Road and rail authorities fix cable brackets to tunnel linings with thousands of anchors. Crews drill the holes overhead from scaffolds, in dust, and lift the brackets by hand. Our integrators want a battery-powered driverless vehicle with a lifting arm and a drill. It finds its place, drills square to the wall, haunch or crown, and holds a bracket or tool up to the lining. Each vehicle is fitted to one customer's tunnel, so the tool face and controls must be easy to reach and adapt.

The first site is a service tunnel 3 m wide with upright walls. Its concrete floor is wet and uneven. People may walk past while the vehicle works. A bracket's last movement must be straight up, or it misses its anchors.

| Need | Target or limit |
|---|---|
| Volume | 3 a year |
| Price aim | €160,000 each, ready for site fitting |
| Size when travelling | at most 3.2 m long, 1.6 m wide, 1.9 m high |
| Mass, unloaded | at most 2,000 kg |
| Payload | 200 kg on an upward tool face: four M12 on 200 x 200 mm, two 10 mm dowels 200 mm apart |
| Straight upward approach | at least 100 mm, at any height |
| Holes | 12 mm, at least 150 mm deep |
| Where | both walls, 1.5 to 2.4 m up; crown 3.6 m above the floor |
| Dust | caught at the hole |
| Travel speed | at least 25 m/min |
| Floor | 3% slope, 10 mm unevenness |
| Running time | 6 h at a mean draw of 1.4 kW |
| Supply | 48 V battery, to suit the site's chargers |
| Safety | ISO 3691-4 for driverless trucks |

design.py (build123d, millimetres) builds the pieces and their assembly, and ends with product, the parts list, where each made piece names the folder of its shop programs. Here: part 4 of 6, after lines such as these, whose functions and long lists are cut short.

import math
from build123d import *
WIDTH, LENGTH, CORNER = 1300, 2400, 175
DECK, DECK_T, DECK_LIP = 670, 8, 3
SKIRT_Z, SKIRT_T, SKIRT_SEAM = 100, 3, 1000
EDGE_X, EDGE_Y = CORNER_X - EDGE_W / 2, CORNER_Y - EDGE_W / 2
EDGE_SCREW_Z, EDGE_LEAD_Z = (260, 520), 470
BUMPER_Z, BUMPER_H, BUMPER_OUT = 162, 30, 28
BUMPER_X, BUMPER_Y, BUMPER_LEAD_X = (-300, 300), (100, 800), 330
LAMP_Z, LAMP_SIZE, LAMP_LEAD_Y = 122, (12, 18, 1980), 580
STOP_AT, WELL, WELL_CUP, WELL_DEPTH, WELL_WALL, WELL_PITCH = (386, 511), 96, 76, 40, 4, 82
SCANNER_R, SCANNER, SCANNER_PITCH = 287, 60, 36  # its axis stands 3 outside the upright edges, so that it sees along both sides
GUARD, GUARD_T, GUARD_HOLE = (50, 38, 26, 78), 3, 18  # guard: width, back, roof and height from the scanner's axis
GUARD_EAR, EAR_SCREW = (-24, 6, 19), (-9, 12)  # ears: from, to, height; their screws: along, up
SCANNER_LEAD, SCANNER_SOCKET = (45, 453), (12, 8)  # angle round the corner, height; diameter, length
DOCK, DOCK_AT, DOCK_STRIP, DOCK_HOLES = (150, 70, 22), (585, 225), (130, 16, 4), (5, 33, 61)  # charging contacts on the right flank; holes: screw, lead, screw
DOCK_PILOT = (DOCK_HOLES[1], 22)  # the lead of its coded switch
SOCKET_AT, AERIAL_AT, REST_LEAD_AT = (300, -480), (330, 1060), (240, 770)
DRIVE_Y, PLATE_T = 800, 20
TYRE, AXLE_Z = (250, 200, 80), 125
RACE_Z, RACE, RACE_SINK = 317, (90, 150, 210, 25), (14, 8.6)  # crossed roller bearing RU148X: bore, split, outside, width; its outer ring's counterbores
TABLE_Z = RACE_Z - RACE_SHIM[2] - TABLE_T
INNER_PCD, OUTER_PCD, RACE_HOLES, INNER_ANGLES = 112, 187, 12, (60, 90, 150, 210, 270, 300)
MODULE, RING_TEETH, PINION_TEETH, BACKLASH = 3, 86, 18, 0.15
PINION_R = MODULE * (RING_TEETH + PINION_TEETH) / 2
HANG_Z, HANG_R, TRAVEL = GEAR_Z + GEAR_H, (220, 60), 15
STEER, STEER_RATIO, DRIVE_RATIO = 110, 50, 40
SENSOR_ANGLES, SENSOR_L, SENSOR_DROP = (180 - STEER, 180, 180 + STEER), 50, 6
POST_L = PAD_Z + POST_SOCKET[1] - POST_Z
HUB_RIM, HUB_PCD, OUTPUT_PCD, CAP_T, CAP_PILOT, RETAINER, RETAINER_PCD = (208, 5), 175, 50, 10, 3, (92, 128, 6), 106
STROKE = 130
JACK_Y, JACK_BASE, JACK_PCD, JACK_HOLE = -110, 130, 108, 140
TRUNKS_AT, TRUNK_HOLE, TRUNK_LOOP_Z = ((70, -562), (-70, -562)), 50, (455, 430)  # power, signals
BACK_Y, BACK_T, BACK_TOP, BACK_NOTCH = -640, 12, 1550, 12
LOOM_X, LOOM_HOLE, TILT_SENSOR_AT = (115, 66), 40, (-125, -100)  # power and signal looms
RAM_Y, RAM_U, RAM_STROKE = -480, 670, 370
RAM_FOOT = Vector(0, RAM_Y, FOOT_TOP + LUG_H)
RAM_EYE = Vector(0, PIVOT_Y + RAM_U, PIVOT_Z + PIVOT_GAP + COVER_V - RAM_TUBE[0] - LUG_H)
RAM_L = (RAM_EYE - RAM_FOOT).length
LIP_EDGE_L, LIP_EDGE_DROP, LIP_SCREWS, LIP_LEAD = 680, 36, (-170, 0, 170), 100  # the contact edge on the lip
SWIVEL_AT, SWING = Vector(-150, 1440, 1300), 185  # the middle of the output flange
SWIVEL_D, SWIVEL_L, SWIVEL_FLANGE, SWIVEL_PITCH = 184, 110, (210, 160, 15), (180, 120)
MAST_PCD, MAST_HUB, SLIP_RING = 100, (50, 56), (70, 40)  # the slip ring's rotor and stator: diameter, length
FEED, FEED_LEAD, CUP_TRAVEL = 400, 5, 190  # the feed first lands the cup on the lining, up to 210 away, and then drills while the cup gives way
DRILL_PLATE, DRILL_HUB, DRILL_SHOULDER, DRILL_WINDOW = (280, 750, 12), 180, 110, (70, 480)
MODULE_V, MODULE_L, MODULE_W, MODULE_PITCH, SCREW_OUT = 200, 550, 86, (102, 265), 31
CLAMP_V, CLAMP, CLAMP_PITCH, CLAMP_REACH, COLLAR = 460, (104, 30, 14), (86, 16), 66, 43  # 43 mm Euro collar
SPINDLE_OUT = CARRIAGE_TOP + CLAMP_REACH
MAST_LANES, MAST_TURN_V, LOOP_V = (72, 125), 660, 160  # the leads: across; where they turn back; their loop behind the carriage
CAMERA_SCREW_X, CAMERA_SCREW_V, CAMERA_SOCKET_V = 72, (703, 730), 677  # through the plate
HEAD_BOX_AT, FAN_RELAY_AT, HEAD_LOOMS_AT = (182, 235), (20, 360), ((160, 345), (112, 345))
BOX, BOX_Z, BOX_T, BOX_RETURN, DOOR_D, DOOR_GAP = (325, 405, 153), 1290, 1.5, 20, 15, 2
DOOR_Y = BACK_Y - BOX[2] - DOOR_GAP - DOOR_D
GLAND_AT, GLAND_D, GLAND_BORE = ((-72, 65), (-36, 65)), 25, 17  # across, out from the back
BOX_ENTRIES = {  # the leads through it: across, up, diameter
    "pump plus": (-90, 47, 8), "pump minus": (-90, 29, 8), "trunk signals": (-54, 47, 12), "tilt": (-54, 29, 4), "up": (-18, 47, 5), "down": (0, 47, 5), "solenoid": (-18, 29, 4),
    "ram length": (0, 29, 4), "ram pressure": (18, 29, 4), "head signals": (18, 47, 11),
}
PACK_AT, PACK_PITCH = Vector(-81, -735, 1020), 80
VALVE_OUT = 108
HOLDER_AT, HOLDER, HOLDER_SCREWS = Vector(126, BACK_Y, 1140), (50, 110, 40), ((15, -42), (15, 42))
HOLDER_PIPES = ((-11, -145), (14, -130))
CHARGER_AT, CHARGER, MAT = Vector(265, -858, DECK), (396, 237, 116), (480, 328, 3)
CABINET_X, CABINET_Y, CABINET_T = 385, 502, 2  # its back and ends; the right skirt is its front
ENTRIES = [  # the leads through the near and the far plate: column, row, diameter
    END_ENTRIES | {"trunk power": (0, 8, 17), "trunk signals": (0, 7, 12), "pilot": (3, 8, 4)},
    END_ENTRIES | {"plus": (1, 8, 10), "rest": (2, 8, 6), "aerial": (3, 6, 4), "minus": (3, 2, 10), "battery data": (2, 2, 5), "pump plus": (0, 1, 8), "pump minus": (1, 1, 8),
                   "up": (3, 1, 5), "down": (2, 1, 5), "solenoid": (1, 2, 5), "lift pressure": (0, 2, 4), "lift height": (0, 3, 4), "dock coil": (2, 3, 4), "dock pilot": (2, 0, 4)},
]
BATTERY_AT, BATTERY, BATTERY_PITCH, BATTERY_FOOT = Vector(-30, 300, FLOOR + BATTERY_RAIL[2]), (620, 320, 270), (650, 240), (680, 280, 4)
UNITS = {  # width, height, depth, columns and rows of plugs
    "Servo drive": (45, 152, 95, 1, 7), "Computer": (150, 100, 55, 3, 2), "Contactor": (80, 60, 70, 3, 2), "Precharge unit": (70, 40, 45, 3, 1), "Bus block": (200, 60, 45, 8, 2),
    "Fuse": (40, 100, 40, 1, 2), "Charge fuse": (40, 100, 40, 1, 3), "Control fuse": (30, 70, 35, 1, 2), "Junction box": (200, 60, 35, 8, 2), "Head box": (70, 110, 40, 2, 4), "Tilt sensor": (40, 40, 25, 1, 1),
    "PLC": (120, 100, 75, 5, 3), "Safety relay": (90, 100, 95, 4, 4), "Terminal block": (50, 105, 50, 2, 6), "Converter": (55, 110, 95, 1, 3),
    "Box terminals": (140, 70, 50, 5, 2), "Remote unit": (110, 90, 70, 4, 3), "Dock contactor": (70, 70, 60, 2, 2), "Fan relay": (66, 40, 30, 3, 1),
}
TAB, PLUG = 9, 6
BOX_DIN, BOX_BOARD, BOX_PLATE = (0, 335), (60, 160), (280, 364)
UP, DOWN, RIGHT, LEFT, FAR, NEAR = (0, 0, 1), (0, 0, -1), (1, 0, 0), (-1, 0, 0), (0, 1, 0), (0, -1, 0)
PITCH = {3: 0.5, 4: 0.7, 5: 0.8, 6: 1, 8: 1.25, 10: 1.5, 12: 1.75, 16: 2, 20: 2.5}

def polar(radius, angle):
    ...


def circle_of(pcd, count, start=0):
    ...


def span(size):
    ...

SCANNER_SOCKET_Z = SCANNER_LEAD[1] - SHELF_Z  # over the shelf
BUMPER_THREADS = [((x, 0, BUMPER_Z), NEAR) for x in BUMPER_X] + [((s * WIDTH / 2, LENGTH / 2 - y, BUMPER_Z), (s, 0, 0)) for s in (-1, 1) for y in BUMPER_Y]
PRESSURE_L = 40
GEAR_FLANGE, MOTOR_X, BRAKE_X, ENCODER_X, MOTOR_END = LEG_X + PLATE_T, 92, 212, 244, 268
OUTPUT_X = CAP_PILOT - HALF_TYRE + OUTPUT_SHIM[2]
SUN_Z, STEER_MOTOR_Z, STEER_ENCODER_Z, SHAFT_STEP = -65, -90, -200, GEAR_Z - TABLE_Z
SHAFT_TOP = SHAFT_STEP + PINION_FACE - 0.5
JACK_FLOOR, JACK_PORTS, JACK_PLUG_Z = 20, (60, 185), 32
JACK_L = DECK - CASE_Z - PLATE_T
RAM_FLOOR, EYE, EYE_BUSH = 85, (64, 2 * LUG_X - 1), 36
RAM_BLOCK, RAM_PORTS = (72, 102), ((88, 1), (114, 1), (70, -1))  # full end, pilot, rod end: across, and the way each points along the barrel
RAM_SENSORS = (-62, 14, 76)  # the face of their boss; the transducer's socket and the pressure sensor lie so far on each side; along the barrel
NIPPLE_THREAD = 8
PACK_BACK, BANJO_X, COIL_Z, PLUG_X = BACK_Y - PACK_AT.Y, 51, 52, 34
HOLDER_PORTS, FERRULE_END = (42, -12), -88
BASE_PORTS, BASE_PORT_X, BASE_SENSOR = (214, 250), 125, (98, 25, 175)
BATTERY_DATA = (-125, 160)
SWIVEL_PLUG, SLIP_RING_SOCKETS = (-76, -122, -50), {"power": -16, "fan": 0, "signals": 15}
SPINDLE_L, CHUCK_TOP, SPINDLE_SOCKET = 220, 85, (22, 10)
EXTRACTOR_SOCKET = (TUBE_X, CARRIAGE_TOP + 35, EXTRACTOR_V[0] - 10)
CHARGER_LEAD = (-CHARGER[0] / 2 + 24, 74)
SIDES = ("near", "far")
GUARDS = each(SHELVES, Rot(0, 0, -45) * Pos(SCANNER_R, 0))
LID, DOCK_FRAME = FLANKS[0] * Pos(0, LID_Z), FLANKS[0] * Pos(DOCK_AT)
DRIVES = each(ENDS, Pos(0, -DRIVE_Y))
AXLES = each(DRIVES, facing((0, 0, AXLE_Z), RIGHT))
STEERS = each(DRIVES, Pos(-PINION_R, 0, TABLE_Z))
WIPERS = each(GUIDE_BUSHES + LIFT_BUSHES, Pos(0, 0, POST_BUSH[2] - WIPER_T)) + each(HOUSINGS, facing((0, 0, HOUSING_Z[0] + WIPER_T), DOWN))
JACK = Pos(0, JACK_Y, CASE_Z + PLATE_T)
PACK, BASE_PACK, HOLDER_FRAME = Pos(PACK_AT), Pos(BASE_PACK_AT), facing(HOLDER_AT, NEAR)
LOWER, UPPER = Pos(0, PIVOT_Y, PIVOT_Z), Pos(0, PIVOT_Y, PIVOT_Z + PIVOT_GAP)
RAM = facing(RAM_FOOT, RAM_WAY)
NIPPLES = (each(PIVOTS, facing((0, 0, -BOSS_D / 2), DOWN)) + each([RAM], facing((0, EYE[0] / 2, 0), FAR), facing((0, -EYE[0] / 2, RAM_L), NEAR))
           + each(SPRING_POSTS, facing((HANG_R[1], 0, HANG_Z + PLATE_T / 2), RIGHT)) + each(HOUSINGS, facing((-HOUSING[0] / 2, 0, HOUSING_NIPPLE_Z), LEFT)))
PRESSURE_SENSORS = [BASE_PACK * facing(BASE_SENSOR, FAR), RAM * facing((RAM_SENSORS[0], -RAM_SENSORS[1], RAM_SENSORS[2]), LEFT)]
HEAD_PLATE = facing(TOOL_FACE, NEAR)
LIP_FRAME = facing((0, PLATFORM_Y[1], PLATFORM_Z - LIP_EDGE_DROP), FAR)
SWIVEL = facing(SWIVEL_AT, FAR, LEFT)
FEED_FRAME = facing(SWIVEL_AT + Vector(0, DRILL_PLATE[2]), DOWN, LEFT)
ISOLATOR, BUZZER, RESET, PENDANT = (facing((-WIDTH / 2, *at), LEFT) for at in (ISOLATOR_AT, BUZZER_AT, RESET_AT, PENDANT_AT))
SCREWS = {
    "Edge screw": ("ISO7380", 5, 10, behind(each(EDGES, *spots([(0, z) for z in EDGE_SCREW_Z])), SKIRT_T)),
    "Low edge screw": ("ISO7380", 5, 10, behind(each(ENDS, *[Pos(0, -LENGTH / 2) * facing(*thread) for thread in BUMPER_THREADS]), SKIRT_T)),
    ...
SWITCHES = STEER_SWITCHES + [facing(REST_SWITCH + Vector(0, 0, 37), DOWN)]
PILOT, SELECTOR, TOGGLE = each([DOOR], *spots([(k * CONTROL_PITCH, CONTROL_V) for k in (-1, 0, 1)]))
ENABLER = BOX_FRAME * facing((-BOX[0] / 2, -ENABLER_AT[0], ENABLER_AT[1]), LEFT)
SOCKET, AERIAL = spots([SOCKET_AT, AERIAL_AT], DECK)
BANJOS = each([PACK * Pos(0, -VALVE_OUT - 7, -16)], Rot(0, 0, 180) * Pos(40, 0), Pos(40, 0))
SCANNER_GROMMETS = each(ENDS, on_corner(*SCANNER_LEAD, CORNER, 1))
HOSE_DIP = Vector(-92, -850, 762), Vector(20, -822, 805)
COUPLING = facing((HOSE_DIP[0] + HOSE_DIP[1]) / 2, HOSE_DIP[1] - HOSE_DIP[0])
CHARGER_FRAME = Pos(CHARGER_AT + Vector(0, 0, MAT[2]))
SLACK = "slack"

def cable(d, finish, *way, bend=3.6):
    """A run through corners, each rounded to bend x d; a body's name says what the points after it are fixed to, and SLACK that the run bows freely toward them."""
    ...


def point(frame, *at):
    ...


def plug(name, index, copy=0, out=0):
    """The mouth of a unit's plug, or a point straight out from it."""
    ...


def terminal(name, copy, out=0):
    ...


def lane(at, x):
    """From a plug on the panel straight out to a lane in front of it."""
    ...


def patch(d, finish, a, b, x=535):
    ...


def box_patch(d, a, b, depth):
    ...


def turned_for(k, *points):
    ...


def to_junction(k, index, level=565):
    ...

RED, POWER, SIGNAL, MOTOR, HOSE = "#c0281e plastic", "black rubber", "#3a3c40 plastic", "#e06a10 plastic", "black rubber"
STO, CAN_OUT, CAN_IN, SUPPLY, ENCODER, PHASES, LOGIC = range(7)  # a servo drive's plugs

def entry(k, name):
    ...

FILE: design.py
def from_cabinet(k, name, finish, mouth, out, *way, **how):
    """From a plug on the panel through the near or far entry plate, to a corner so far from the vehicle's middle, and on."""
    (x, z), s = entry(k, name), (-1, 1)[k]
    return cable(ENTRIES[k][name][2], finish, "chassis", *lane(mouth, x), (x, s * (CABINET_Y - 45), z), (x, s * out, z), *way, **how)


def to_left_bay(name, finish, mouth, *end):
    """From the far entry plate round the cabinet's back, and across between the battery and the lift."""
    step, z = 18 * ENTRIES[1][name][0], entry(1, name)[1]
    y = 66 + step
    return from_cabinet(1, name, finish, mouth, 560 + step, (365 - step, 560 + step, z), (365 - step, y, z), (end[0].X, y, end[0].Z), *end)


def end_cables(k):
    """Edges, stop button, light strip, steering switches, scanner and the drive unit of one end."""
    s, end, mid = (1, -1)[k], SIDES[k], DRIVES[k].position.Y
    fork, hung, skin = f"{end} fork", f"{end} suspension", -LENGTH / 2
    runs = [cable(5, SIGNAL, "chassis", *turned_for(k, *way), *to_junction(k, index)) for index, way in (
        (8, [(-EDGE_X, skin, EDGE_LEAD_Z), (-EDGE_X, skin + 60, EDGE_LEAD_Z), (-300, -1135, 565)]),
        (15, [(EDGE_X, skin, EDGE_LEAD_Z), (EDGE_X, skin + 60, EDGE_LEAD_Z), (EDGE_X, -1125, 565)]),
        (0, [(-WIDTH / 2, -EDGE_Y, EDGE_LEAD_Z), (-600, -EDGE_Y, EDGE_LEAD_Z), (-520, -1080, 565)]),
        (7, [(WIDTH / 2, -EDGE_Y, EDGE_LEAD_Z), (615, -EDGE_Y, EDGE_LEAD_Z), (560, -1095, 565)]),
        (12, [(BUMPER_LEAD_X, skin, BUMPER_Z), (BUMPER_LEAD_X, skin + 50, BUMPER_Z), (BUMPER_LEAD_X, skin + 50, 500)]),
        (5, [(STOP_AT[0], skin + WELL_DEPTH + 38, STOP_AT[1]), (STOP_AT[0], skin + 105, STOP_AT[1])]),
        (6, [(WIDTH / 2, -LAMP_LEAD_Y, LAMP_Z), (625, -LAMP_LEAD_Y, LAMP_Z), (625, -LAMP_LEAD_Y, 552), (625, -1030, 552), (450, -1060, 565)]))]
    for index, angle, x in zip((3, 2, 4), SENSOR_ANGLES, (-30, -90, 53)):
        u, v = polar(PINION_R, angle)
        top = HANG_Z - SENSOR_DROP + SENSOR_L
        way = turned_for(k, (u, v - DRIVE_Y, top), (u, v - DRIVE_Y, top + 40), (x, min(v - DRIVE_Y - 60, -870), 525), (x, -1030 - 0.1 * abs(x - 53), 525))
        runs.append(cable(4, SIGNAL, hung, *way[:2], "chassis", *way[2:], *to_junction(k, index)))
    # The drive unit's leads are rated for torsion. They are tied at the cabinet and on the fork only, and twist over the 650 between: 170 degrees a metre.
    for name, finish, drive, index, (x, y), out, tail in (
            ("traction", MOTOR, 0, PHASES, (9, -9), 645, [(160, -9, 272), (160, -9, AXLE_Z + 72)]),
            ("wheel encoder", SIGNAL, 0, ENCODER, (9, 9), 625, [(190, 9, 272), (ENCODER_X + 12, 0, AXLE_Z + 85), (ENCODER_X + 12, 0, AXLE_Z + 42)]),
            ("steering", MOTOR, 1, PHASES, (-9, -9), 625, [(-84, -9, 272), (-84, 0, TABLE_Z - 140), (-116, 0, TABLE_Z - 140)]),
            ("steering encoder", SIGNAL, 1, ENCODER, (-9, 9), 605, [(-74, 9, 272), (-74, 0, TABLE_Z - 214), (-118, 0, TABLE_Z - 214)])):
        runs.append(from_cabinet(k, name, finish, plug("Servo drive", index, drive if k == 0 else 3 - drive), out,
                                 SLACK, (s * x, mid + s * y, entry(k, name)[1] + 60), fork, *[point(DRIVES[k], *p) for p in [(x, y, 272), *tail]], bend=3.3))
    for name, mouth, up, level in (("scanner", plug("Safety relay", 12 + 3 * k), 2.5, 540), ("scan data", plug("Computer", 3 + 2 * k), -2.5, 530)):
        x, rise, grommet = entry(k, name)[0], Vector(0, 0, up), SCANNER_GROMMETS[k]
        runs.append(from_cabinet(k, name, POWER, mouth, 590, (x, -s * 690, level), *([(x, -1010, level)], [(x, 1060, level), (-460, 1060, level)])[k],
                                 point(grommet, 0, 0, -70) + rise, point(GUARDS[k], -SCANNER / 2 - SCANNER_SOCKET[1], 0, SCANNER_SOCKET_Z) + rise))
    runs.append(from_cabinet(k, "junction", SIGNAL, plug("Safety relay", 13 + k), 580, (602, -s * 660, 550), (602, -s * 1045, 550), ((470, -300)[k], -s * 1150, 550), *to_junction(k, 14, 550)))
    return runs


def battery_post(y, z=200, out=0):
    return BATTERY_AT + Vector(-BATTERY[0] / 2 - 14 - out, y, z)


def down_to(name, index, level):
    mouth = plug(name, index)
    return [Vector(mouth.X, mouth.Y, level), mouth]


def from_box(name, finish, mouth, depth, out, *way, **how):
    """From a plug in the control box, by a lane at that depth, through the box's back to a corner so far behind it, and on."""
    x, v, d = BOX_ENTRIES[name]
    y, z = BACK_Y - depth, BOX_Z + v
    return cable(d, finish, "column", mouth, (mouth.X, y, mouth.Z), (x, y, z), (x, BACK_Y + out, z), *way, **how)


def box_lead(at, depth=70):
    return [at, Vector(at.X, BACK_Y - depth, at.Z)]


def gland_run(k, down):
    """From the terminal strip down through a gland."""
    x, y = GLAND_AT[k][0], BACK_Y - GLAND_AT[k][1]
    return [(x, y + 20, BOX_Z + BOX_DIN[1] - 35), (x, y + 20, BOX_Z + 260), (x, y, BOX_Z + 190), (x, y, BOX_Z - down)]


def along_link(k, out, index):
    """A loom lies over the pivot tube, where it slackens as the arm rises, and runs inside the upper link to the head box."""
    x, at = LOOM_X[k], HEAD_LOOMS_AT[k]
    return [point(UPPER, x, -46, -20), SLACK, point(UPPER, x, -46, 52), "upper link", *[point(UPPER, x, u, v) for u, v in ((40, 52), (105, 0), (260, 0), (520, -110), (750, -110), (1100, -58))], point(UPPER, at[0], 1280, -58),
            "head", point(HEAD_PLATE, *at, 130), point(HEAD_PLATE, *at, -out), plug("Head box", index, 0, out - UNITS["Head box"][2] - PLUG), plug("Head box", index)]


def from_head_box(d, finish, index, y, *way):
    mouth = plug("Head box", index)
    return cable(d, finish, "head", mouth, (mouth.X, y, mouth.Z), *way)


def to_slip_ring(name):
    """The last corner and the socket of a lead that comes through the right cheek."""
    return [point(SWIVEL, 0, SLIP_RING_SOCKETS[name], -SWIVEL_L - SLIP_RING[1] - back) for back in (50, 0)]


def to_fan_relay(index, y):
    mouth = plug("Fan relay", index)
    return [Vector(mouth.X, y, mouth.Z), mouth]


def on_mast(d, finish, side, out, *way, **how):
    """From the slip ring's rotor, on one side and so far out from the drill plate."""
    return cable(d, finish, "mast", *[p if isinstance(p, str) else point(FEED_FRAME, *p) for p in ((side * MAST_HUB[0] / 2, out, 0), (side * MAST_LANES[0], out, 0), *way)], **how)


def ram_port(k, out=0, up=0):
    x, way = RAM_PORTS[k]
    return point(RAM, x, up, sum(RAM_BLOCK) / 2 + way * (23 + out))


def holder_pipe(k, back=0):
    return point(HOLDER_FRAME, *HOLDER_PIPES[k], -BACK_T - 12 - back)


def ferrule(k, out=0):
    return point(HOLDER_FRAME, FERRULE_END - out, HOLDER_PORTS[k], HOLDER[2] + 17)


def banjo(k, down=0):
    return point(BANJOS[k], BANJO_X - 40, 0, -56 - down)


ISOLATOR_BACK = [point(ISOLATOR, u, 0, -SKIRT_T - 60) for u in (-18, 18)]
SPLIT_COLUMN = BACK_Y + BACK_T + 15

# Supply rails.
#   48 V, 125 A at most, on 25 mm2 single cores: battery > fuse > isolator > two contactors in series > bus block, and back to the battery's minus.
#     The precharge unit bridges the second contactor through its resistor; that contactor closes only when the drives' capacitors stand at 90%: 12 mF behind 22 ohm, in 0.6 s.
#     Nothing else draws on this rail until then: all seven drives take their logic from 24 V, and the fan relay and the pumps' solenoids stay open.
#     From the bus block's branch fuses: four wheel and steering drives (30 A, 60 A peak, 2 x 6 mm2), the lift pack (45 A, two 10 mm2 cores) and the power trunk (63 A, 2 x 10 mm2).
#     In the control box that feeds either the arm pack (55 A, two 10 mm2 cores) or the power loom (40 A, 2 x 6 mm2): swivel 10 A, or feed 8 A, hammer 25 A and extractor 6 A.
#     The extractor's branch goes from the head box through the fan relay, on slip ring ways of its own; the remote unit closes that relay only while a hole is drilled.
#   24 V, 20 A: control fuse, ahead of the contactors > converter > terminal block > PLC, computer, safety relay, valve board and the logic of the four servo drives (0.5 A each).
#     The signal trunk and the signal loom take it to the control box and the head, with CAN, Ethernet and the safety pairs.
#   58 V, 40 A, on 2 x 6 mm2: charger > deck socket, or dock > dock contactor; either > charge fuse > the battery's charging port, which its protection board switches.
#     The dock contactor parts both poles, so the strips are dead in travel and through a cable charge. The PLC closes it only while the dock's coded switch sees
#     the station's shoe over the strips and no plug is in the socket, and reads its mirror contact on the coil's lead.
#     The socket's pilot contact bars travel while a plug is in. No mains is on board; the charger's own mains lead is left off
# Wheel and steering motors have a power lead (with a brake pair for the wheels) and an encoder lead from their own drives, which hang on the PLC's CAN bus.
#   Swivel, feed and hammer have their drives built in: one lead each brings 48 V, 24 V for the logic, CAN and safe torque off, to the mast through the swivel's slip ring. Swivel and feed have absolute encoders.
# Stop buttons, contact edges, steering switches, light strips, buzzer, reset button and pendant socket meet in the two junction boxes, which go to the safety relay.
#   So do the scanners' stop signals, the rest switch and the lip's contact edge; the scanners' measurements go by Ethernet to the computer, which navigates by them.
#   The relay has two channels. A stop ramps the wheels down, then sets safe torque off at every drive and opens both contactors, whose mirror contacts must agree before a reset.
#   The spring brakes close and the valves hold the load. The scanners' fields reach past the mast's sweep; by themselves, lift, arm and mast move only while the fields are clear.
#   The selector (lift, automatic, arm), the sprung toggle and the three-position enabling button each go on two channels to the box terminals, and by the trunk's safety pairs to the relay.
#     In automatic, nothing overrides a scanner. By hand, the chosen pump runs only while one hand holds the toggle and the other the button at its middle position, and every drive
#     stays in safe torque off. Letting go of either, pressing the button through, channels that differ, or a contact that was shut before the mode was chosen drop the contactors.
#   With the arm off its rest or the mast swung out, the vehicle only creeps, at 50 mm/s and half its rated torque.
# Each cylinder has a position transducer and a pressure sensor: the lift's go to the PLC, the arm's to the remote unit, as does the tilt sensor.
#   A pump stops when the pressure strays 0.3 MPa from what the load needs: a rise is a push against something, and a fall while lowering is something caught under foot or link.
#   The camera's range finder measures the lining, and its data go to the computer. Lift, arm and wheels stand while the feed lands the sprung cup, with 33 N at most.
# Each valve board switches two valve coils (1.2 A) and a pump's start solenoid (1 A). The pilot lamp is on 24 V.
# Ties and ducts hold the runs every 300 mm, and the leads of edges, dock and light strips have moulded sleeves in their holes; none is drawn
#
# Oil, 4 L/min.
#   Lift, relief at 4.5 MPa (14 kN): pack > 4/3 valve > counterbalance valve > the cylinder's full end; the rod end's line opens that valve for lowering, which meters the oil out.
#   Arm, relief at 8 MPa (25 kN): pack > 4/3 valve > load-holding valve > the cylinder's full end; the other line goes straight to its rod end, and from there a pilot hose opens
#     the load-holding valve for lowering. That valve gives way at 10.5 MPa, and its spring room drains to the tank.
#   The hoses are compact DN6, 22.5 MPa, least bend radius 40, with 45 straight at each swaged end.
PATCHES = [  # on the panel: diameter, finish, from and to (unit, plug, copy), and the lane
    (10, RED, ("Contactor", 0, 0), ("Contactor", 0, 1), 535), (10, RED, ("Contactor", 2, 1), ("Bus block", 15), 555),
    (5, RED, ("Contactor", 3, 0), ("Precharge unit", 0), 520), (5, RED, ("Precharge unit", 1), ("Bus block", 14), 580), (4, SIGNAL, ("Safety relay", 3), ("Precharge unit", 2), 600),
    (5, SIGNAL, ("Safety relay", 7), ("Contactor", 4, 0), 520), (5, SIGNAL, ("Safety relay", 11), ("Contactor", 4, 1), 530),
    (6, RED, ("Contactor", 5, 0), ("Control fuse", 0), 500), (5, RED, ("Control fuse", 1), ("Converter", 0), 545), (5, POWER, ("Bus block", 13), ("Converter", 1), 525),
    (6, RED, ("Converter", 2), ("Terminal block", 9), 535), (4, RED, ("Terminal block", 6), ("PLC", 14), 525), (4, RED, ("Terminal block", 4), ("Safety relay", 10), 520),
    (4, RED, ("Terminal block", 0), ("Computer", 2), 520), (5, RED, ("Terminal block", 1), ("Bus block", 12), 490),
    *[(4, RED, ("Terminal block", index), ("Servo drive", LOGIC, k), x) for k, (index, x) in enumerate(((10, 516), (5, 560), (3, 519), (8, 543)))],
    (5, SIGNAL, ("PLC", 1), ("Computer", 4), 510), (4, SIGNAL, ("PLC", 9), ("Safety relay", 8), 520), (5, SIGNAL, ("Computer", 1), ("Bus block", 9), 490),
    *[(12, POWER, ("Bus block", index), ("Servo drive", SUPPLY, k), x) for k, (index, x) in enumerate(((0, 625), (1, 608), (6, 608), (7, 625)))],
    *[(4, SIGNAL, ("Safety relay", index), ("Servo drive", STO, k), x) for k, (index, x) in enumerate(((4, 536), (0, 517), (2, 517), (6, 536)))], (6, SIGNAL, ("Safety relay", 1), ("Bus block", 11), 525),
    (4, SIGNAL, ("PLC", 0), ("Servo drive", CAN_IN, 0), 517), (4, SIGNAL, ("Servo drive", CAN_OUT, 0), ("Servo drive", CAN_IN, 1), 517), (4, SIGNAL, ("Servo drive", CAN_OUT, 1), ("Servo drive", CAN_IN, 2), 636),
    (4, SIGNAL, ("Servo drive", CAN_OUT, 2), ("Servo drive", CAN_IN, 3), 517), (4, SIGNAL, ("Servo drive", CAN_OUT, 3), ("Bus block", 10), 557),
]
CABLES = [
    cable(10, RED, "chassis", battery_post(80), battery_post(80, out=90), *down_to("Fuse", 0, 420)),
    cable(10, RED, "chassis", *down_to("Fuse", 1, 540)[::-1], ISOLATOR_BACK[0] + Vector(47, 0, 120), ISOLATOR_BACK[0] + Vector(47, 0), ISOLATOR_BACK[0]),
    from_cabinet(1, "plus", RED, plug("Contactor", 2), 600, (-400, 600, 530), ISOLATOR_BACK[1] + Vector(110, 0), ISOLATOR_BACK[1]),
    to_left_bay("minus", POWER, plug("Bus block", 5), battery_post(-80, out=45), battery_post(-80)),
    to_left_bay("battery data", SIGNAL, plug("PLC", 4), battery_post(*BATTERY_DATA, 25), battery_post(*BATTERY_DATA)),
    # charging
    cable(13, RED, "chassis", point(SOCKET, -3, 0, -36), point(SOCKET, -3, 0, -125), (297, 45, 545), (-480, 45, 545), *down_to("Charge fuse", 0, 500)),
    cable(13, RED, "chassis", point(DOCK_FRAME, DOCK_HOLES[1], 0, 0), point(DOCK_FRAME, DOCK_HOLES[1], 0, -354), (296, 560, 460), (296, 45, 460), *down_to("Dock contactor", 3, 460)),
    cable(13, RED, "chassis", *down_to("Dock contactor", 2, 460)[::-1], (-470, 45, 460), *down_to("Charge fuse", 1, 440)),
    to_left_bay("dock coil", SIGNAL, plug("PLC", 7), plug("Dock contactor", 1) + Vector(30, 0, 45), *down_to("Dock contactor", 1, 345)),
    from_cabinet(1, "dock pilot", SIGNAL, plug("PLC", 2), 570, point(DOCK_FRAME, *DOCK_PILOT, -70), point(DOCK_FRAME, *DOCK_PILOT, 0)),
    cable(13, RED, "chassis", battery_post(0), battery_post(0, out=80), *down_to("Charge fuse", 2, 400)),
    from_cabinet(0, "pilot", SIGNAL, plug("Safety relay", 5), 590, (480, -590, 552), point(SOCKET, 7, 0, -80), point(SOCKET, 7, 0, -36)),
    cable(16, "#e0503c plastic", "chassis", point(CHARGER_FRAME, CHARGER_LEAD[0], -CHARGER[1] / 2 - 8, CHARGER_LEAD[1]), point(CHARGER_FRAME, CHARGER_LEAD[0], -CHARGER[1] / 2 - 74, CHARGER_LEAD[1]),
          (150, -1010, 868), (190, -740, 822), (SOCKET_AT[0], -580, 755), (*SOCKET_AT, 755), point(SOCKET, 0, 0, 22), bend=3.4),
    # in the cabinet
    *[patch(d, finish, plug(*a), plug(*b), x) for d, finish, a, b, x in PATCHES],
    patch(5, RED, plug("Terminal block", 7), terminal("supply", 0), 545), patch(5, SIGNAL, plug("PLC", 13), terminal("signals", 0), 555),
    *end_cables(0), *end_cables(1),
    *[cable(d, SIGNAL, "chassis", point(at, 0, 0, -depth), point(at, 0, 0, -100 + 10 * k), (-550 - 10 * k, -690, 550), (-550 - 10 * k, -1045 - 10 * k, 550), *to_junction(0, index, 550))
      for k, (d, at, depth, index) in enumerate(((4, BUZZER, 40, 1), (4, RESET, 40, 9), (6, PENDANT, 40, 10)))],
    from_cabinet(1, "rest", POWER, plug("Safety relay", 9), 660, (470, REST_LEAD_AT[1], 548), (410, REST_LEAD_AT[1], 610), (*REST_LEAD_AT, 610), (*REST_LEAD_AT, DECK + 22),
                 point(SWITCHES[-1], 0, 0, SENSOR_L + 14), point(SWITCHES[-1], 0, 0, SENSOR_L)),
    from_cabinet(1, "aerial", POWER, plug("Computer", 0), 570, (612, 690, 535), (612, AERIAL_AT[1] - 45, 535), point(AERIAL, 0, 0, -150), point(AERIAL, 0, 0, -24)),
    # the lift
    *[to_left_bay(name, finish, plug("Bus block", index), point(BASE_PACK, x, 195, 85)) for name, finish, index, x in (("pump plus", RED, 3, 25), ("pump minus", POWER, 4, -25))],
    *[to_left_bay(name, SIGNAL, terminal(name, 0), point(BASE_PACK, x, 0, 290), point(BASE_PACK, x, 0, 250)) for name, x in (("up", -PLUG_X - 12), ("down", PLUG_X + 12))],
    to_left_bay("solenoid", SIGNAL, terminal("pump", 0), point(BASE_PACK, 0, 140, 158)),
    to_left_bay("lift pressure", SIGNAL, plug("PLC", 3), point(PRESSURE_SENSORS[0], 0, 0, PRESSURE_L)),
    to_left_bay("lift height", SIGNAL, plug("PLC", 8), point(JACK, 0, 55, JACK_PLUG_Z)),
    *[cable(12, HOSE, "chassis", point(BASE_PACK, BASE_PORT_X, 0, z), point(BASE_PACK, BASE_PORT_X + 80, 0, z), point(JACK, -140, 0, port), point(JACK, -60, 0, port), bend=6.5) for z, port in zip(BASE_PORTS, JACK_PORTS)],
    # the two trunks, whose loops for the lift lie in the trough
    from_cabinet(0, "trunk power", POWER, plug("Bus block", 2), -TRUNKS_AT[0][1], (430, TRUNKS_AT[0][1], 530), "column", (230, TRUNKS_AT[0][1], TRUNK_LOOP_Z[0]), (*TRUNKS_AT[0], TRUNK_LOOP_Z[0]),
                 (*TRUNKS_AT[0], 750), (90, SPLIT_COLUMN, 830), (60, SPLIT_COLUMN, 990), (24, SPLIT_COLUMN, 1066), (14, -678, 1096), (56, -676, 1218), *gland_run(0, 80)[::-1], bend=3.2),
    from_cabinet(0, "trunk signals", SIGNAL, plug("Bus block", 8), -TRUNKS_AT[1][1], (440, TRUNKS_AT[1][1], 500), "column", (240, TRUNKS_AT[1][1], TRUNK_LOOP_Z[1]), (*TRUNKS_AT[1], TRUNK_LOOP_Z[1]),
                 (*TRUNKS_AT[1], 750), (-80, SPLIT_COLUMN, 830), (-80, SPLIT_COLUMN, 960), (-54, -598, 1060), (-54, -598, BOX_Z + BOX_ENTRIES["trunk signals"][1]),
                 (-54, BACK_Y - 113, BOX_Z + BOX_ENTRIES["trunk signals"][1]), *box_lead(plug("Box terminals", 2), 113)[::-1], bend=3.3),
    # the two looms to the head, the head and the mast
    cable(14, POWER, "column", *gland_run(1, 72), (52, -660, 1222), (36, -656, 1100), (LOOM_X[0], -590, 1085), point(UPPER, LOOM_X[0], -46, -130), *along_link(0, 105, 3)),
    from_box("head signals", SIGNAL, plug("Box terminals", 4), 110, 38, (-14, -596, 1245), (LOOM_X[1], -611, 1245), *along_link(1, 130, 1), bend=3.2),
    from_head_box(8, MOTOR, 0, 1320, (200, 1320, 1225), point(SWIVEL, SWIVEL_PLUG[0] - 130, SWIVEL_PLUG[1] + 47, SWIVEL_PLUG[2]), point(SWIVEL, SWIVEL_PLUG[0] - 45, *SWIVEL_PLUG[1:]), point(SWIVEL, *SWIVEL_PLUG)),
    *[from_head_box(d, finish, index, y, (200, y, SWIVEL_AT.Z + SLIP_RING_SOCKETS[name]), *to_slip_ring(name)) for d, finish, index, y, name in ((13, POWER, 4, 1265, "power"), (10, SIGNAL, 2, 1290, "signals"))],
    from_head_box(7, POWER, 5, 1243, (60, 1243, 1195), *to_fan_relay(2, 1243)), from_head_box(4, SIGNAL, 7, 1232, (90, 1232, 1205), *to_fan_relay(0, 1232)),
    cable(7, POWER, "head", *to_fan_relay(1, 1234)[::-1], (FAN_RELAY_AT[0], 1234, SWIVEL_AT.Z), *to_slip_ring("fan")),
    from_head_box(5, SIGNAL, 6, 1240, (200, 1240, 1390), point(LIP_FRAME, LIP_LEAD, 0, -120), point(LIP_FRAME, LIP_LEAD, 0, 0)),
    # The leads of hammer and extractor are tied up the mast and back. The loop behind the carriage rolls with the feed, in an energy chain that isn't drawn
    on_mast(12, MOTOR, 1, 45, (MAST_LANES[1], 20, 130), (MAST_LANES[1], 10, MAST_TURN_V), (MAST_LANES[1], 100, MAST_TURN_V),
            "drill slide", (MAST_LANES[1], 100, LOOP_V), (0, SPINDLE_OUT, LOOP_V), (0, SPINDLE_OUT, CLAMP_V - CLAMP[1] / 2 - SPINDLE_L - SPINDLE_SOCKET[1])),
    on_mast(7, POWER, -1, 12, *[(-x, 12, MAST_TURN_V) for x in MAST_LANES], "drill slide", (-MAST_LANES[1], 12, LOOP_V), (*EXTRACTOR_SOCKET[:2], LOOP_V), EXTRACTOR_SOCKET),
    on_mast(8, MOTOR, -1, 45, (-MAST_LANES[0], SCREW_OUT, MODULE_V - 40), (-40, SCREW_OUT, MODULE_V - 40)),
    on_mast(6, SIGNAL, 1, 18, (CAMERA_SCREW_X, 18, CAMERA_SOCKET_V), (CAMERA_SCREW_X, -DRILL_PLATE[2], CAMERA_SOCKET_V)),
    # in the control box
    box_patch(4, plug("Box terminals", 9), plug("Remote unit", 8), 110), box_patch(5, plug("Box terminals", 3), terminal("supply", 1), 95), box_patch(5, plug("Remote unit", 2), terminal("signals", 1), 110),
    *[cable(4, SIGNAL, "door", point(at, 0, 0, -depth), point(at, 0, 0, -depth - 18), point(at, 0, -50, -depth - 18), (-60, DOOR_Y + 24 + 5 * k, BOX_Z + 30), (-135, DOOR_Y + 24 + 5 * k, BOX_Z + 50),
            SLACK, (45, DOOR_Y + 24 + 5 * k, BOX_Z + 110), "column", (-135, DOOR_Y + 24 + 5 * k, BOX_Z + 365), (-90, BACK_Y - 112, BOX_Z + 385), *box_lead(plug(*socket), 112)[::-1])
      for k, (at, depth, socket) in enumerate(((PILOT, 40, ("Box terminals", 8)), (SELECTOR, BOX_T + 42, ("Box terminals", 7)), (TOGGLE, 26, ("Box terminals", 6))))],
    cable(4, SIGNAL, "column", point(ENABLER, 0, 0, -40), point(ENABLER, 0, 0, -60), (-102, BACK_Y - 80, BOX_Z + 300), *box_lead(plug("Box terminals", 5), 90)[::-1]),
    # the arm's pack and sensors
    *[from_box(name, finish, plug("Box terminals", index), 102, out, (x, BACK_Y + out, PACK_AT.Z + 90), (x, PACK_AT.Y + 64, PACK_AT.Z + 90), bend=3.2)
      for name, finish, index, out, x in (("pump plus", RED, 0, 42, PACK_AT.X + 5), ("pump minus", POWER, 1, 29, PACK_AT.X - 5))],
    *[from_box(name, POWER, terminal(name, 1), 50 + 5 * s, 36, (x, -604, 1190), (x, -665, 1165), point(PACK, s * 62, 55, 120), point(PACK, s * 62, -60, 120),
               point(PACK, s * (PLUG_X + 8), -VALVE_OUT + 34, COIL_Z + 32), point(PACK, s * (PLUG_X + 8), -VALVE_OUT + 13, COIL_Z + 32)) for name, s, x in (("up", -1, -66), ("down", 1, -28))],
    from_box("solenoid", POWER, terminal("pump", 1), 65, 20, (-70, -620, 1215), (-96, -660, 1190), point(PACK, -60, 55, 160), point(PACK, -60, -58, 150), point(PACK, -28, -64, 150), point(PACK, -28, -64, 126)),
    from_box("tilt", SIGNAL, plug("Remote unit", 4), 118, 18, (-54, -622, 1260), point(UPPER, TILT_SENSOR_AT[0], -57, -85),
             "upper link", *[point(UPPER, TILT_SENSOR_AT[0], u, 38) for u in (-38, 45)], plug("Tilt sensor", 0, 0, 40), plug("Tilt sensor", 0)),
    *[from_box(name, SIGNAL, plug("Remote unit", index), 106, 20, (x + 60, -620, 1235), (x, -620, 1060), (x, -620, 800), (x - 30, -520, 790), "ram barrel", point(RAM, x - 30, side, RAM_SENSORS[2]), point(RAM, face, side, RAM_SENSORS[2]))
      for name, index, x, side, face in (("ram length", 0, -94, RAM_SENSORS[1], RAM_SENSORS[0] - 12), ("ram pressure", 1, -102, -RAM_SENSORS[1], RAM_SENSORS[0] - PRESSURE_L))],
    # arm hoses
    cable(12, HOSE, "column", banjo(0), banjo(0, 70), HOSE_DIP[0], point(COUPLING, 0, 0, -4)),
    cable(12, HOSE, "column", point(COUPLING, 0, 0, 4), HOSE_DIP[1], (22, -790, 915), (20, -760, 1000), (-10, -730, 1085), ferrule(0, 40), ferrule(0)),

    cable(12, HOSE, "column", ferrule(1), ferrule(1, 30), (-8, -722, 1190), (-64, -748, 1256), (-150, -750, 1284), (-200, -745, 1200), point(PACK, -60, 0, 80), point(PACK, -60, 0, 57), bend=4),
    cable(12, HOSE, "column", banjo(1), banjo(1, 190), (45, -770, 715), (45, -690, 785), SLACK, (45, -590, 785), ram_port(2, 75), "ram barrel", ram_port(2, 45), ram_port(2), bend=4.5),
    *[cable(12, HOSE, "column", holder_pipe(k), holder_pipe(k, 45), "ram barrel", holder_pipe(k, 272), ram_port(k, 100), ram_port(k), bend=6.3) for k in (0, 1)],
]


# ================================================================ the product's lists
YELLOW, BLACK, GREY, ZINC = "#d88a0c paint", "#17171a paint", "#5c6066 paint", "zinc steel"
S235, S355, C45, SHAFT, BRONZE, DC01 = "mild steel S235", "structural steel S355", "steel C45", "hardened shaft steel", "phosphor bronze", "steel DC01"


def made(material, finish, *names):
    return {name: {"folder": name.lower().replace(" ", "_"), "material": material, "finish": finish} for name in names}


def bought(what, finish, grams, material="steel", threads=(), **more):
    return {"bought": what, "finish": finish, "material": material, "grams": grams, **({"threads": list(threads)} if threads else {}), **more}


def thread(d, at, way, length, male=False, pitch=None):
    return {"male": male, "d": d, "pitch": pitch or PITCH[d], "from": list(at), "to": list(Vector(at) + Vector(way) * length)}


def barrel(length, d=22, pitch=1.5):
    return [thread(d, (0, 0, 0), DOWN, length, True, pitch)]


def c(name, *numbers):
    """Copies by their numbers."""
    return [f"{name}-{k}" for k in numbers]


def n(name, count, group=0):
    """The copies of one group of so many."""
    return c(name, *range(group * count + 1, (group + 1) * count + 1))


def ones(*names, number=1):
    return [f"{name}-{number}" for name in names]


def all_screws(*names):
    return [copy for name in names for copy in n(name, len(SCREWS[name][3]))]


def joined(how, one, others):
    return [[one, other, how] for other in others]


def paired(how, these, those):
    return [[a, b, how] for a, b in zip(these, those)]


def put(names, way=None, travel=100, **more):
    return {"put": [names] if isinstance(names, str) else list(names), **({"from": [round(v, 6) for v in way], "travel": travel} if way else {}), **more}


def out_of(place):
    return tuple(Plane(place).z_dir)


def fitted(name, places, numbers=None, travel=60):
    """Steps that bring each copy in along its own z, those of one direction together."""
    ways = {}
    for k in numbers or range(1, len(places) + 1):
        ways.setdefault(tuple(round(v, 6) + 0.0 for v in out_of(places[k - 1])), []).append(f"{name}-{k}")
    return [put(names, way, travel) for way, names in ways.items()]


def driven(name, count=None, group=0):
    """Steps that drive the screws of that name, or one group of them."""
    _, _, length, places = SCREWS[name]
    return fitted(name, places, count and range(group * count + 1, (group + 1) * count + 1), length + 5)


def group(name, *steps):
    return {"group": name, "steps": list(steps)}


def hinge(name, on, moves, at, axis, limits=None, **more):
    return {"name": name, "type": "hinge", "on": on, "moves": moves, "at": list(at), "axis": list(axis), **({"range": limits} if limits else {}), **more}


def slide(name, on, moves, at, axis, limits):
    return {"name": name, "type": "slide", "on": on, "moves": moves, "at": list(at), "axis": list(axis), "range": limits}


def between(a, b, opposite):
    """A triangle's angle between its sides a and b."""
    return math.degrees(math.acos((a * a + b * b - opposite * opposite) / (2 * a * b)))


# The cylinder's stroke sets the arm's range and its own swing.
TO_FOOT, TO_EYE = (RAM_FOOT - UPPER.position).length, (RAM_EYE - UPPER.position).length
ARM = between(TO_FOOT, TO_EYE, RAM_L + RAM_STROKE) - between(TO_FOOT, TO_EYE, RAM_L)
RAM_SWING = between(TO_FOOT, RAM_L, TO_EYE) - between(TO_FOOT, RAM_L + RAM_STROKE, TO_EYE)


def drive_bodies(k):
    one, end = k + 1, SIDES[k]
    return {
        f"{end} suspension": ones("Suspension plate", "Ring gear", "Outer race", number=one) + n("Guide tube", 2, k) + n("Guide bush", 4, k) + n("Post wiper", 4, k) + n("Grease nipple", 2, 3 + k)
        + n("Stop dowel", 2, k) + n("Ring screw", 6, k) + n("Outer race screw", 6, k) + n("Switch", 3, k) + n("Switch nut", 3, k),
        f"{end} fork": ones("Turntable", "Race pilot", "Race shim", "Inner race", "Striker dowel", "Wheel leg", "Steering reducer", "Steering stator", "Steering encoder", "Wheel carrier", "Bearing spacer", "Bearing retainer", "Wheel reducer", "Traction stator", "Traction brake", "Traction encoder", number=one)
        + n("Leg gusset", 2, k) + n("Race screw", 6, k) + n("Steering screw", 4, k) + n("Carrier screw", 4, k) + n("Retainer screw", 4, k) + n("Bearing inner ring", 2, k),
        f"{end} pinion": ones("Steering shaft", "Key", "Pinion", "Pinion washer", "Pinion screw", number=one),
        f"{end} steering rotor": ones("Steering rotor", "Steering sun", number=one),
        f"{end} wheel": ones("Wheel hub", "Tyre", "Wheel cap", "Output shim", "Wheel output", "Wheel seal", number=one) + n("Bearing outer ring", 2, k) + n("Hub screw", 12, k),
        f"{end} traction rotor": ones("Traction rotor", "Wheel sun", number=one),
    }


def drive_joins(k):
    one = k + 1
    return (joined("weld", f"Suspension plate-{one}", n("Guide tube", 2, k)) + joined("press", f"Suspension plate-{one}", n("Stop dowel", 2, k))
            + paired("press", [tube for tube in n("Guide tube", 2, k) for _ in range(2)], n("Guide bush", 4, k)) + paired("press", n("Guide bush", 4, k), n("Post wiper", 4, k))
            + paired("press", n("Post socket", 2, k), n("Spring post", 2, k))
            + joined("weld", f"Turntable-{one}", c("Wheel leg", one) + n("Leg gusset", 2, k)) + joined("weld", f"Wheel leg-{one}", n("Leg gusset", 2, k))
            + joined("press", f"Turntable-{one}", ones("Striker dowel", "Race pilot", number=one)) + joined("press", f"Steering shaft-{one}", c("Key", one))
            + joined("press", f"Wheel hub-{one}", n("Bearing outer ring", 2, k) + ones("Tyre", "Wheel seal", number=one)))


def drive_joints(k):
    end, axle, steer = SIDES[k], AXLES[k].position, STEERS[k].position
    return [slide(f"{end} suspension", "chassis", f"{end} suspension", DRIVES[k].position + Vector(0, 0, HANG_Z), UP, [-TRAVEL, TRAVEL]),
            hinge(f"{end} steering", f"{end} suspension", f"{end} fork", DRIVES[k].position + Vector(0, 0, RACE_Z + RACE[3] / 2), UP, [-STEER, STEER]),
            hinge(f"{end} pinion", f"{end} fork", f"{end} pinion", steer, UP),
            hinge(f"{end} steering rotor", f"{end} fork", f"{end} steering rotor", steer + Vector(0, 0, STEER_MOTOR_Z), UP),
            hinge(f"{end} wheel", f"{end} fork", f"{end} wheel", axle, RIGHT),
            hinge(f"{end} traction rotor", f"{end} fork", f"{end} traction rotor", (AXLES[k] * Pos(0, 0, MOTOR_X)).position, RIGHT)]


def drive_couples(k):
    end, one = SIDES[k], k + 1
    return [{"follows": f"{end} pinion", "drive": f"{end} steering", "ratio": RING_TEETH / PINION_TEETH, "between": ones("Pinion", "Ring gear", number=one), "planet": True},
            {"follows": f"{end} steering rotor", "drive": f"{end} pinion", "ratio": STEER_RATIO, "between": ones("Steering sun", "Steering shaft", number=one), "unit": True},
            {"follows": f"{end} traction rotor", "drive": f"{end} wheel", "ratio": DRIVE_RATIO, "between": ones("Wheel sun", "Wheel output", number=one), "unit": True}]


def socketed(k, post):
    return group(f"post {k}", put(post), put(f"Post socket-{k}", UP, 70))


def housing_order(k):
    """Filled on the bench. The upper four go in through the left web's window, the lower four from below."""
    way = {"path": [[0, 0, -125], [0, (130, -120)[k > 2], 0], [-900, 0, 0]]} if k <= 4 else {"way": DOWN, "travel": 320}
    return [group(f"housing {k}", put(f"Bush housing-{k}"), put(f"Lift bush-{k}", UP, 60), put(f"Post wiper-{8 + k}", UP, 15), put(f"Post wiper-{16 + k}", DOWN, 15), *fitted("Grease nipple", NIPPLES, [10 + k], 15)),
            put(f"@housing {k}", **way), put(n("Housing washer", 3, k - 1), **way), put(n("Housing screw", 3, k - 1), **way)]


def drive_order(k):
    one, end = k + 1, SIDES[k]
    motor = out_of(AXLES[k])
    cap = tuple(-v for v in motor)
    return [
        group(f"{end} hub", put(f"Wheel hub-{one}"), put(f"Tyre-{one}", cap, 90), put(ones("Bearing inner ring", "Bearing outer ring", number=2 * one), motor, 40),
              put(f"Bearing spacer-{one}", cap, 70), put(ones("Bearing inner ring", "Bearing outer ring", number=2 * one - 1), cap, 40), put(f"Wheel seal-{one}", motor, 20)),
        group(f"{end} wheel", put(f"Wheel carrier-{one}"), put(f"@{end} hub", cap, 100), put(f"Bearing retainer-{one}", cap, 30), *driven("Retainer screw", 4, k)),
        group(f"{end} hanger", put(f"Suspension plate-{one}"), put(n("Guide tube", 2, k), UP, 80), put(c("Guide bush", 4 * k + 1, 4 * k + 3) + n("Stop dowel", 2, k), UP, 60), put(c("Guide bush", 4 * k + 2, 4 * k + 4), DOWN, 60),
              *fitted("Post wiper", WIPERS, range(4 * k + 1, 4 * k + 5), 15), *fitted("Grease nipple", NIPPLES, (7 + 2 * k, 8 + 2 * k), 15)),
        *[socketed(2 * k + i, f"Spring post-{2 * k + i}") for i in (1, 2)],
        group(f"{end} pad", put(f"Drive pad-{one}"), *[put(f"@post {2 * k + i}", UP, POST_L) for i in (1, 2)], *driven("Post screw", 8, k)),
        group(f"{end} ring", put(f"Ring gear-{one}"), put(ones("Inner race", "Outer race", number=one), DOWN, 40), *driven("Outer race screw", 6, k)),
        group(f"{end} unit", put(f"Turntable-{one}"), put(f"Wheel leg-{one}", DOWN), put(n("Leg gusset", 2, k), motor), put(f"Striker dowel-{one}", UP, 40), put(f"Race pilot-{one}", DOWN, 280),
              put(f"Race shim-{one}", UP, 30), put(f"@{end} ring", UP, 60), *driven("Race screw", 6, k),
              put(f"@{end} wheel", path=[[20 * cap[0], 0, 0], [0, 0, -260]]),
              put(ones("Wheel reducer", "Wheel output", "Wheel sun", "Traction stator", "Traction rotor", "Traction brake", "Traction encoder", number=one), motor, 190), *driven("Carrier screw", 4, k),
              put(f"Output shim-{one}", cap, 30), put(f"Wheel cap-{one}", cap, 30), *driven("Hub screw", 12, k),
              put(ones("Steering reducer", "Steering shaft", "Steering sun", "Steering stator", "Steering rotor", "Steering encoder", "Key", number=one), DOWN, 300), *driven("Steering screw", 4, k),
              put(f"Pinion-{one}", UP, 60), put(f"Pinion washer-{one}", UP, 30), *driven("Pinion screw", 1, k),
              put(f"@{end} hanger", UP, 80), *driven("Ring screw", 6, k), put(n("Switch", 3, k), UP, 60), put(n("Switch nut", 3, k) + n("Spring", 2, k), UP, 160),
              put(f"@{end} pad", UP, 250), put(n("Post cap", 2, k), path=[[0, 0, -15], [0, -300, 0]]), *driven("Post cap screw", 2, k)),  # a press holds the springs while the caps go on
        put(f"@{end} unit", DOWN, 600), *driven("Mount screw", 4, k),
    ]


def link_order(k, sides):
    """Two pivot tubes with their bosses, then the first side plate, and both pivots into it."""
    return [*[group(f"pivot {p}", put(f"Pivot tube-{p}"), put(f"Link boss-{2 * p - 1}", LEFT, 30), put(f"Link boss-{2 * p}", RIGHT, 30)) for p in (2 * k + 1, 2 * k + 2)],
            put(f"{sides}-1"), put(f"@pivot {2 * k + 1}", RIGHT, 40), put(f"@pivot {2 * k + 2}", RIGHT, 40)]


def link_bushes(k):
    return [put(c("Link bush", 4 * k + 1, 4 * k + 3), LEFT, 60), put(c("Link bush", 4 * k + 2, 4 * k + 4), RIGHT, 60), put(n("Grease nipple", 2, k), DOWN, 20)]


def pinned(k, *way):
    """Pins 1 to 4 are the links', 5 and 6 the cylinder's."""
    return [put(f"Link pin-{k}" if k <= 4 else f"Ram pin-{k - 4}", path=list(way) or [[450, 0, 0]]), put(f"Pin keeper-{k}", RIGHT, 15), *driven("Keeper screw", 3, k - 1),
            put(f"Pin cap-{k}", LEFT, 15), *driven("Pin screw", 1, k - 1)]


def pin_parts(*numbers):
    return [part for k in numbers for part in ones("Pin keeper", "Pin cap", "Pin screw", number=k) + n("Keeper screw", 3, k - 1)]


def drilled(count):
    landed = FEED - CUP_TRAVEL
    return [{"move": {"drill feed": feed, "dust cup": cup, "spindle": 360 * (8 * (count - 1) + turns)}, "seconds": seconds, "steady": True}
            for feed, cup, turns, seconds in ((landed, 0, 1, 0.3), (FEED, CUP_TRAVEL, 6, 0.6), (landed, 0, 7, 0.2), (0, 0, 8, 0.2))]


LIFT_FORCE, SWIVEL_TORQUE = 12000, 300  # N; N m, from 1.27 at the motor, 620:1 and 40% through the worm
TRACTION = "planetary gearbox 40:1 with servo motor 48 V 750 W 1500 rpm, brake with hand release, and encoder"
STEERING = "planetary gearbox 50:1 with servo motor 48 V 400 W 3000 rpm and absolute encoder"
SWIVELLER = "sealed worm slewing drive 620:1 with servo motor 48 V 400 W 3000 rpm, built-in drive, brake, absolute encoder, 24 V logic input and slip ring for 40 A, 6 A, signals and Ethernet"
FEEDER = f"sealed ball screw module 86 x {FEED}, lead 5, with servo motor 48 V 200 W, built-in drive with 24 V logic input, brake and multi-turn absolute encoder"
HAMMER = "rotary hammer spindle motor 48 V 800 W 900 rpm, with built-in drive, 24 V logic input and damped recoil, SDS-plus, collar 43"
EXTRACTOR = f"on-tool dust extractor 48 V 250 W, with class H filter, bin, and suction cup on a sprung telescope of {CUP_TRAVEL}"
ARM_PACK = "hydraulic power pack 48 V 2 kW, 4 L/min, relief set to 8 MPa, with start solenoid and 4/3 valve 24 V"
LIFT_PACK = "hydraulic power pack 48 V 1.5 kW, 4 L/min, relief set to 4.5 MPa, with start solenoid, 4/3 valve 24 V and counterbalance valve"
LIFT_CYLINDER = f"hydraulic cylinder 63/35 x {STROKE}, 16 MPa, foot flange, hose-burst valve, position transducer 24 V"
ARM_CYLINDER = f"hydraulic cylinder 63/35 x {RAM_STROKE}, 16 MPa, two eyes with bronze bushes, hose-burst valve, position transducer 24 V"
DOCKING = "charging contact block 58 V 40 A, two poles, with coded magnetic switch 24 V"
CASTER, SLEWING, THIN_BEARING = "swivel caster 200 x 50, polyurethane on iron, 800 kg", "crossed roller bearing RU148X 90 x 210 x 25, sealed, inner ring tapped, outer ring counterbored", "thin-section ball bearing 6824-2RS C3 120 x 150 x 16"
LASER, BOX_HINGE, LOCK = "safety laser scanner 270 degrees, 24 V 4 W, with measurement data by Ethernet", "weld-on lift-off hinge 8 x 40", "quarter-turn cabinet lock with ramped cam"

PIECES = {
    **made(S235, YELLOW, "Side beam", "Cross beam", "Caster leg", "Caster pad", "Drive seat", "Hanger", "Sill", "Bearer", "Bay floor", "Battery hook", "Hatch strip", "Near deck", "Far deck",
           "End skirt", "Right skirt", "Left skirt", "Junction plate", "Rest post", "Rest beam", "Rest tab", "Hatch", "End hatch", "Tie rail", "Prop socket", "Prop seat", "Lifting pad", "Battery guide",
           "Trunk trough", "Cabinet wall", "Cabinet roof", "Cabinet frame", "Cabinet lid"),
    **made(S355, YELLOW, "Lift top plate", "Lift low plate", "Lift web", "Drive pad", "Suspension plate", "Guide tube", "Column foot", "Column side", "Column back", "Ram lug", "Lower link side", "Upper link side", "Pivot tube", "Link boss", "Link tie", "Link beam", "Link cover",
           "Beam lug", "Link diaphragm", "Head side", "Head back", "Swivel cheek", "Swivel plate", "Platform", "Platform rib", "Tool plate"),
    **made(S355, GREY, "Turntable", "Wheel leg", "Leg gusset", "Drill plate", "Carriage"),
    **made(S235, BLACK, "Scanner shelf", "Shelf strap", "Shelf rib", "Scanner guard"),
    **made(DC01, YELLOW, "Box shell", "Box top", "Box bottom", "Box lip", "Box door", "Door frame", "Drill guard"),
    **made(S235, ZINC, "Panel", "Box plate"),
    **made(S235, "blackened steel", "Bearing retainer", "Post cap", "Pin keeper"),
    **made(S235, "steel", "Race shim", "Output shim"),
    **made(C45, "blackened steel", "Pin cap", "Race pilot", "Ring gear", "Wheel carrier", "Wheel hub", "Wheel cap", "Bearing spacer", "Post socket", "Bush housing"),
    **made("alloy steel 42CrMo4", "steel", "Pinion"),
    **made(SHAFT, "steel", "Link pin", "Ram pin"),
    **made(SHAFT, "chrome", "Spring post", "Lift post"),
    **made(BRONZE, "bronze", "Link bush"),
    **dict.fromkeys(("Guide bush", "Lift bush"), made(BRONZE, "bronze", "Post bush")["Post bush"]),
    **made(S235, "#8e1418 paint", "Safety prop"),
    **made("spring steel", "blackened steel", "Spring"),
    **made("rubber NR", "black rubber", "Rest pad"),
    **made("foam", "black rubber", "Door gasket", "Lid gasket"),
    **made("acetal (POM)", "white plastic", "Battery rail"),
    **made("PA12", "#1f55a8 paint", "Stop well"),
    **made("ABS", "white plastic", "Label"),
    **made("aluminium 6061-T6", "aluminium", "Spindle clamp"),
    **made("FR4", "green plastic", "Valve board"),
    **{name: {"bought": f"{standard} M{d}x{length}", **({"finish": "blackened steel"} if name in ("Pin screw", "Keeper screw", "Rail screw", "Valve screw") else {})} for name, (standard, d, length, _) in SCREWS.items()},
    "Upright edge": bought("safety contact edge 26 x 25 x 482 on aluminium rail, 24 V", "black rubber", 330, "aluminium", [thread(5, (0, z, 0), UP, 10) for z in EDGE_SCREW_Z]),
    "Low edge": bought("safety contact edge 30 x 28 on aluminium rail bent to R175, 24 V", "black rubber", 2900, "aluminium", [thread(5, at, way, 10) for at, way in BUMPER_THREADS]),
    "Lip edge": bought(f"safety contact edge 26 x 25 x {LIP_EDGE_L} on aluminium rail, 24 V", "black rubber", 460, "aluminium", [thread(5, (u, 0, 0), UP, 10) for u in LIP_SCREWS]),
    "Dock block": bought(DOCKING, "white plastic", 280, "PA6", [thread(5, (u, 0, 0), UP, 10) for u in DOCK_HOLES[::2]]), "Dock strip": bought(DOCKING, "copper", 120, "copper"),
    "Light strip": bought("self-adhesive red LED light bar 24 V 20 W, 1980 long", "#ff1a2c plastic", 450, "PC"),
    "Stop button": bought("emergency stop button 22 mm, latching mushroom", "#d42a20 plastic", 40, "PA6", barrel(14)),
    "Contact block": bought("contact block for 22 mm controls, two poles, 24 V 6 A", "black plastic", 40, "PA6", [thread(22, (0, 0, 0), UP, 14, pitch=1.5)]),
    "Scanner base": bought(LASER, "#4f6f8f paint", 170, "aluminium", [thread(5, (0, y, 0), UP, 10) for y in span(SCANNER_PITCH)]
                           + [thread(3, (EAR_SCREW[0], s * SCANNER / 2, EAR_SCREW[1] - GUARD_T), (0, -s, 0), 6) for s in (-1, 1)]),
    "Scanner hood": bought(LASER, "black plastic", 80, "PC"),
    "Skirt grommet": bought("rubber grommet for a 16 mm hole", "black rubber", 3, "rubber"),
    "Deck grommet": bought("rubber grommet for a 20 mm hole in 8 mm", "black rubber", 5, "rubber"),
    "Box grommet": bought("snap-in membrane grommet for a 130 x 40 slot, IP65", "black rubber", 45, "rubber"),
    **dict.fromkeys(("Near entry plate", "Far entry plate"), bought("snap-in membrane cable entry plate for a 92 x 270 slot, IP65", "black rubber", 240, "rubber")),
    "Link grommet": bought("rubber grommet for a 40 mm hole in 6 mm", "black rubber", 10, "rubber"),
    "Head grommet": bought("rubber grommet for a 40 mm hole in 12 mm", "black rubber", 15, "rubber"),
    "Isolator knob": bought("isolator handle, 22 mm, lockable", "#d42a20 plastic", 60, "PA6", barrel(14)),
    "Isolator": bought("battery isolator switch 48 V 250 A", "black plastic", 450, "PA6", [thread(22, (0, 0, 0), UP, 14, pitch=1.5)]),
    "Buzzer": bought("panel buzzer 22 mm, 24 V 0.5 W", "black plastic", 25, "PA6", barrel(40)),
    "Reset button": bought("push button 22 mm with its contact, blue, 24 V 1 A", "#1f55a8 plastic", 30, "PA6", barrel(40)),
    "Pendant socket": bought("socket 22 mm with cap, eight poles, 24 V, for a hand pendant", "black plastic", 35, "PA6", barrel(40)),
    "Pilot lamp": bought("pilot lamp 22 mm, red, 24 V 0.5 W", "#a81410 plastic", 25, "PC", barrel(40)),
    "Selector": bought("selector switch 22 mm, three positions", "black plastic", 30, "PA6", barrel(12)),
    "Toggle": bought("toggle switch 12 mm, two poles, sprung back to off from up and from down, 24 V 6 A", "blackened steel", 20, "brass", barrel(26, 12, 1)),
    "Enabling button": bought("three-position enabling button 22 mm, IEC 60947-5-8, two channels, 24 V 1 A", "black plastic", 35, "PA6", barrel(40)),
    "Charging socket": bought("charging socket 58 V 40 A, two poles and pilot contact, with sprung cap", "black plastic", 80, "PA6", barrel(36)),
    "Aerial": bought("Wi-Fi puck aerial", "black plastic", 80, "ABS", barrel(24)),
    "Panel nut": bought("panel nut M22 x 1.5", "black plastic", 3, "PA6", [thread(22, (0, 0, 0), UP, 6, pitch=1.5)]),
    "Gland": bought("cable gland M25 x 1.5", "black plastic", 18, "PA6", barrel(10, GLAND_D)),
    "Gland nut": bought("gland lock nut M25 x 1.5", "black plastic", 3, "PA6", [thread(GLAND_D, (0, 0, 0), UP, 6, pitch=1.5)]),
    "Switch": bought("inductive proximity switch M12 x 1, 24 V, 4 mm", "nickel", 25, "brass", [thread(12, (0, 0, 0), UP, SENSOR_L - 5, True, 1)]),
    "Switch nut": {"bought": "ISO4035 M12x1"}, "Housing washer": {"bought": "ISO7089 M10"},
    "Pressure sensor": bought("pressure sensor 25 MPa, 24 V, M14 x 1.5", "steel", 60, threads=barrel(12, 14)),
    "Post wiper": bought("rod wiper 50 x 60 x 5, steel-cased", "black rubber", 8, "rubber NBR"),
    "Grease nipple": bought("grease nipple DIN 71412 A, M6 x 1", ZINC, 3, threads=[thread(6, (0, 0, 0), DOWN, 5.5, True)]),
    "Caster plate": bought(CASTER, ZINC, 2700), "Caster fork": bought(CASTER, ZINC, 2200), "Caster wheel": bought(CASTER, "#3a2a26 plastic", 4200, "cast iron"),
    "Stop dowel": {"bought": "ISO2338 16x55"}, "Striker dowel": {"bought": "ISO2338 16x55"},
    "Inner race": bought(SLEWING, "steel", 2000, threads=[thread(8, (x, y, 0), UP, RACE[3]) for x, y in circle_of(INNER_PCD, RACE_HOLES)]),
    "Outer race": bought(SLEWING, "steel", 2900),
    "Steering reducer": bought(STEERING, "#b5281c paint", 1700), "Steering shaft": bought(STEERING, "steel", 450, threads=[thread(8, (0, 0, SHAFT_TOP), DOWN, 19)]),
    "Steering stator": bought(STEERING, BLACK, 1000), "Steering rotor": bought(STEERING, "steel", 400), "Steering encoder": bought(STEERING, "black plastic", 120, "PA6"),
    "Steering sun": bought(STEERING, "steel", 28), "Wheel sun": bought(TRACTION, "steel", 230), "Key": bought(STEERING, "steel", 6), "Pinion washer": bought("washer DIN 9021 M8", ZINC, 6),
    "Bearing inner ring": bought(THIN_BEARING, "steel", 270), "Bearing outer ring": bought(THIN_BEARING, "steel", 300),
    "Wheel seal": bought("radial lip seal 130 x 150 x 10", "black rubber", 45, "rubber NBR"),
    "Tyre": bought("press-on tyre 250 x 80 x 200, polyurethane on a steel band, 1200 kg", "#7a3a22 plastic", 3400),
    "Wheel reducer": bought(TRACTION, GREY, 4600), "Wheel output": bought(TRACTION, "steel", 1400, threads=[thread(8, (x, y, OUTPUT_X), UP, 16) for x, y in circle_of(OUTPUT_PCD, 6)]),
    "Traction stator": bought(TRACTION, BLACK, 4000), "Traction rotor": bought(TRACTION, "steel", 1900), "Traction brake": bought(TRACTION, ZINC, 1300), "Traction encoder": bought(TRACTION, "black plastic", 150, "PA6"),
    "Jack barrel": bought(LIFT_CYLINDER, BLACK, 6200, threads=[thread(12, (x, y, 0), UP, JACK_FLOOR) for x, y in circle_of(JACK_PCD, 4, 45)]),
    "Jack rod": bought(LIFT_CYLINDER, "chrome", 2600, threads=[thread(16, (0, 0, JACK_L), DOWN, 32)]),
    "Ram barrel": bought(ARM_CYLINDER, BLACK, 10500, threads=[thread(6, (0, EYE[0] / 2, 0), NEAR, NIPPLE_THREAD), thread(14, (RAM_SENSORS[0], -RAM_SENSORS[1], RAM_SENSORS[2]), RIGHT, 14, pitch=1.5)]),
    "Ram rod": bought(ARM_CYLINDER, "chrome", 6200, threads=[thread(6, (0, -EYE[0] / 2, RAM_L), FAR, NIPPLE_THREAD)]), "Eye bush": bought(ARM_CYLINDER, "bronze", 110, "phosphor bronze"),
    "Base pack block": bought(LIFT_PACK, "aluminium", 3000, "aluminium", [thread(10, (x, 0, 0), UP, 20) for x in span(PACK_PITCH)] + [thread(14, BASE_SENSOR, NEAR, 14, pitch=1.5)]),
    "Base pack valve": bought(LIFT_PACK, "#1d3f78 paint", 2000), "Base pack tank": bought(LIFT_PACK, BLACK, 3800), "Base pack motor": bought(LIFT_PACK, "#b08a2a paint", 7500),
    "Pack block": bought(ARM_PACK, "#2b2b2e paint", 2800, "aluminium", [thread(10, (x, PACK_BACK, 0), NEAR, 22) for x in span(PACK_PITCH)]),
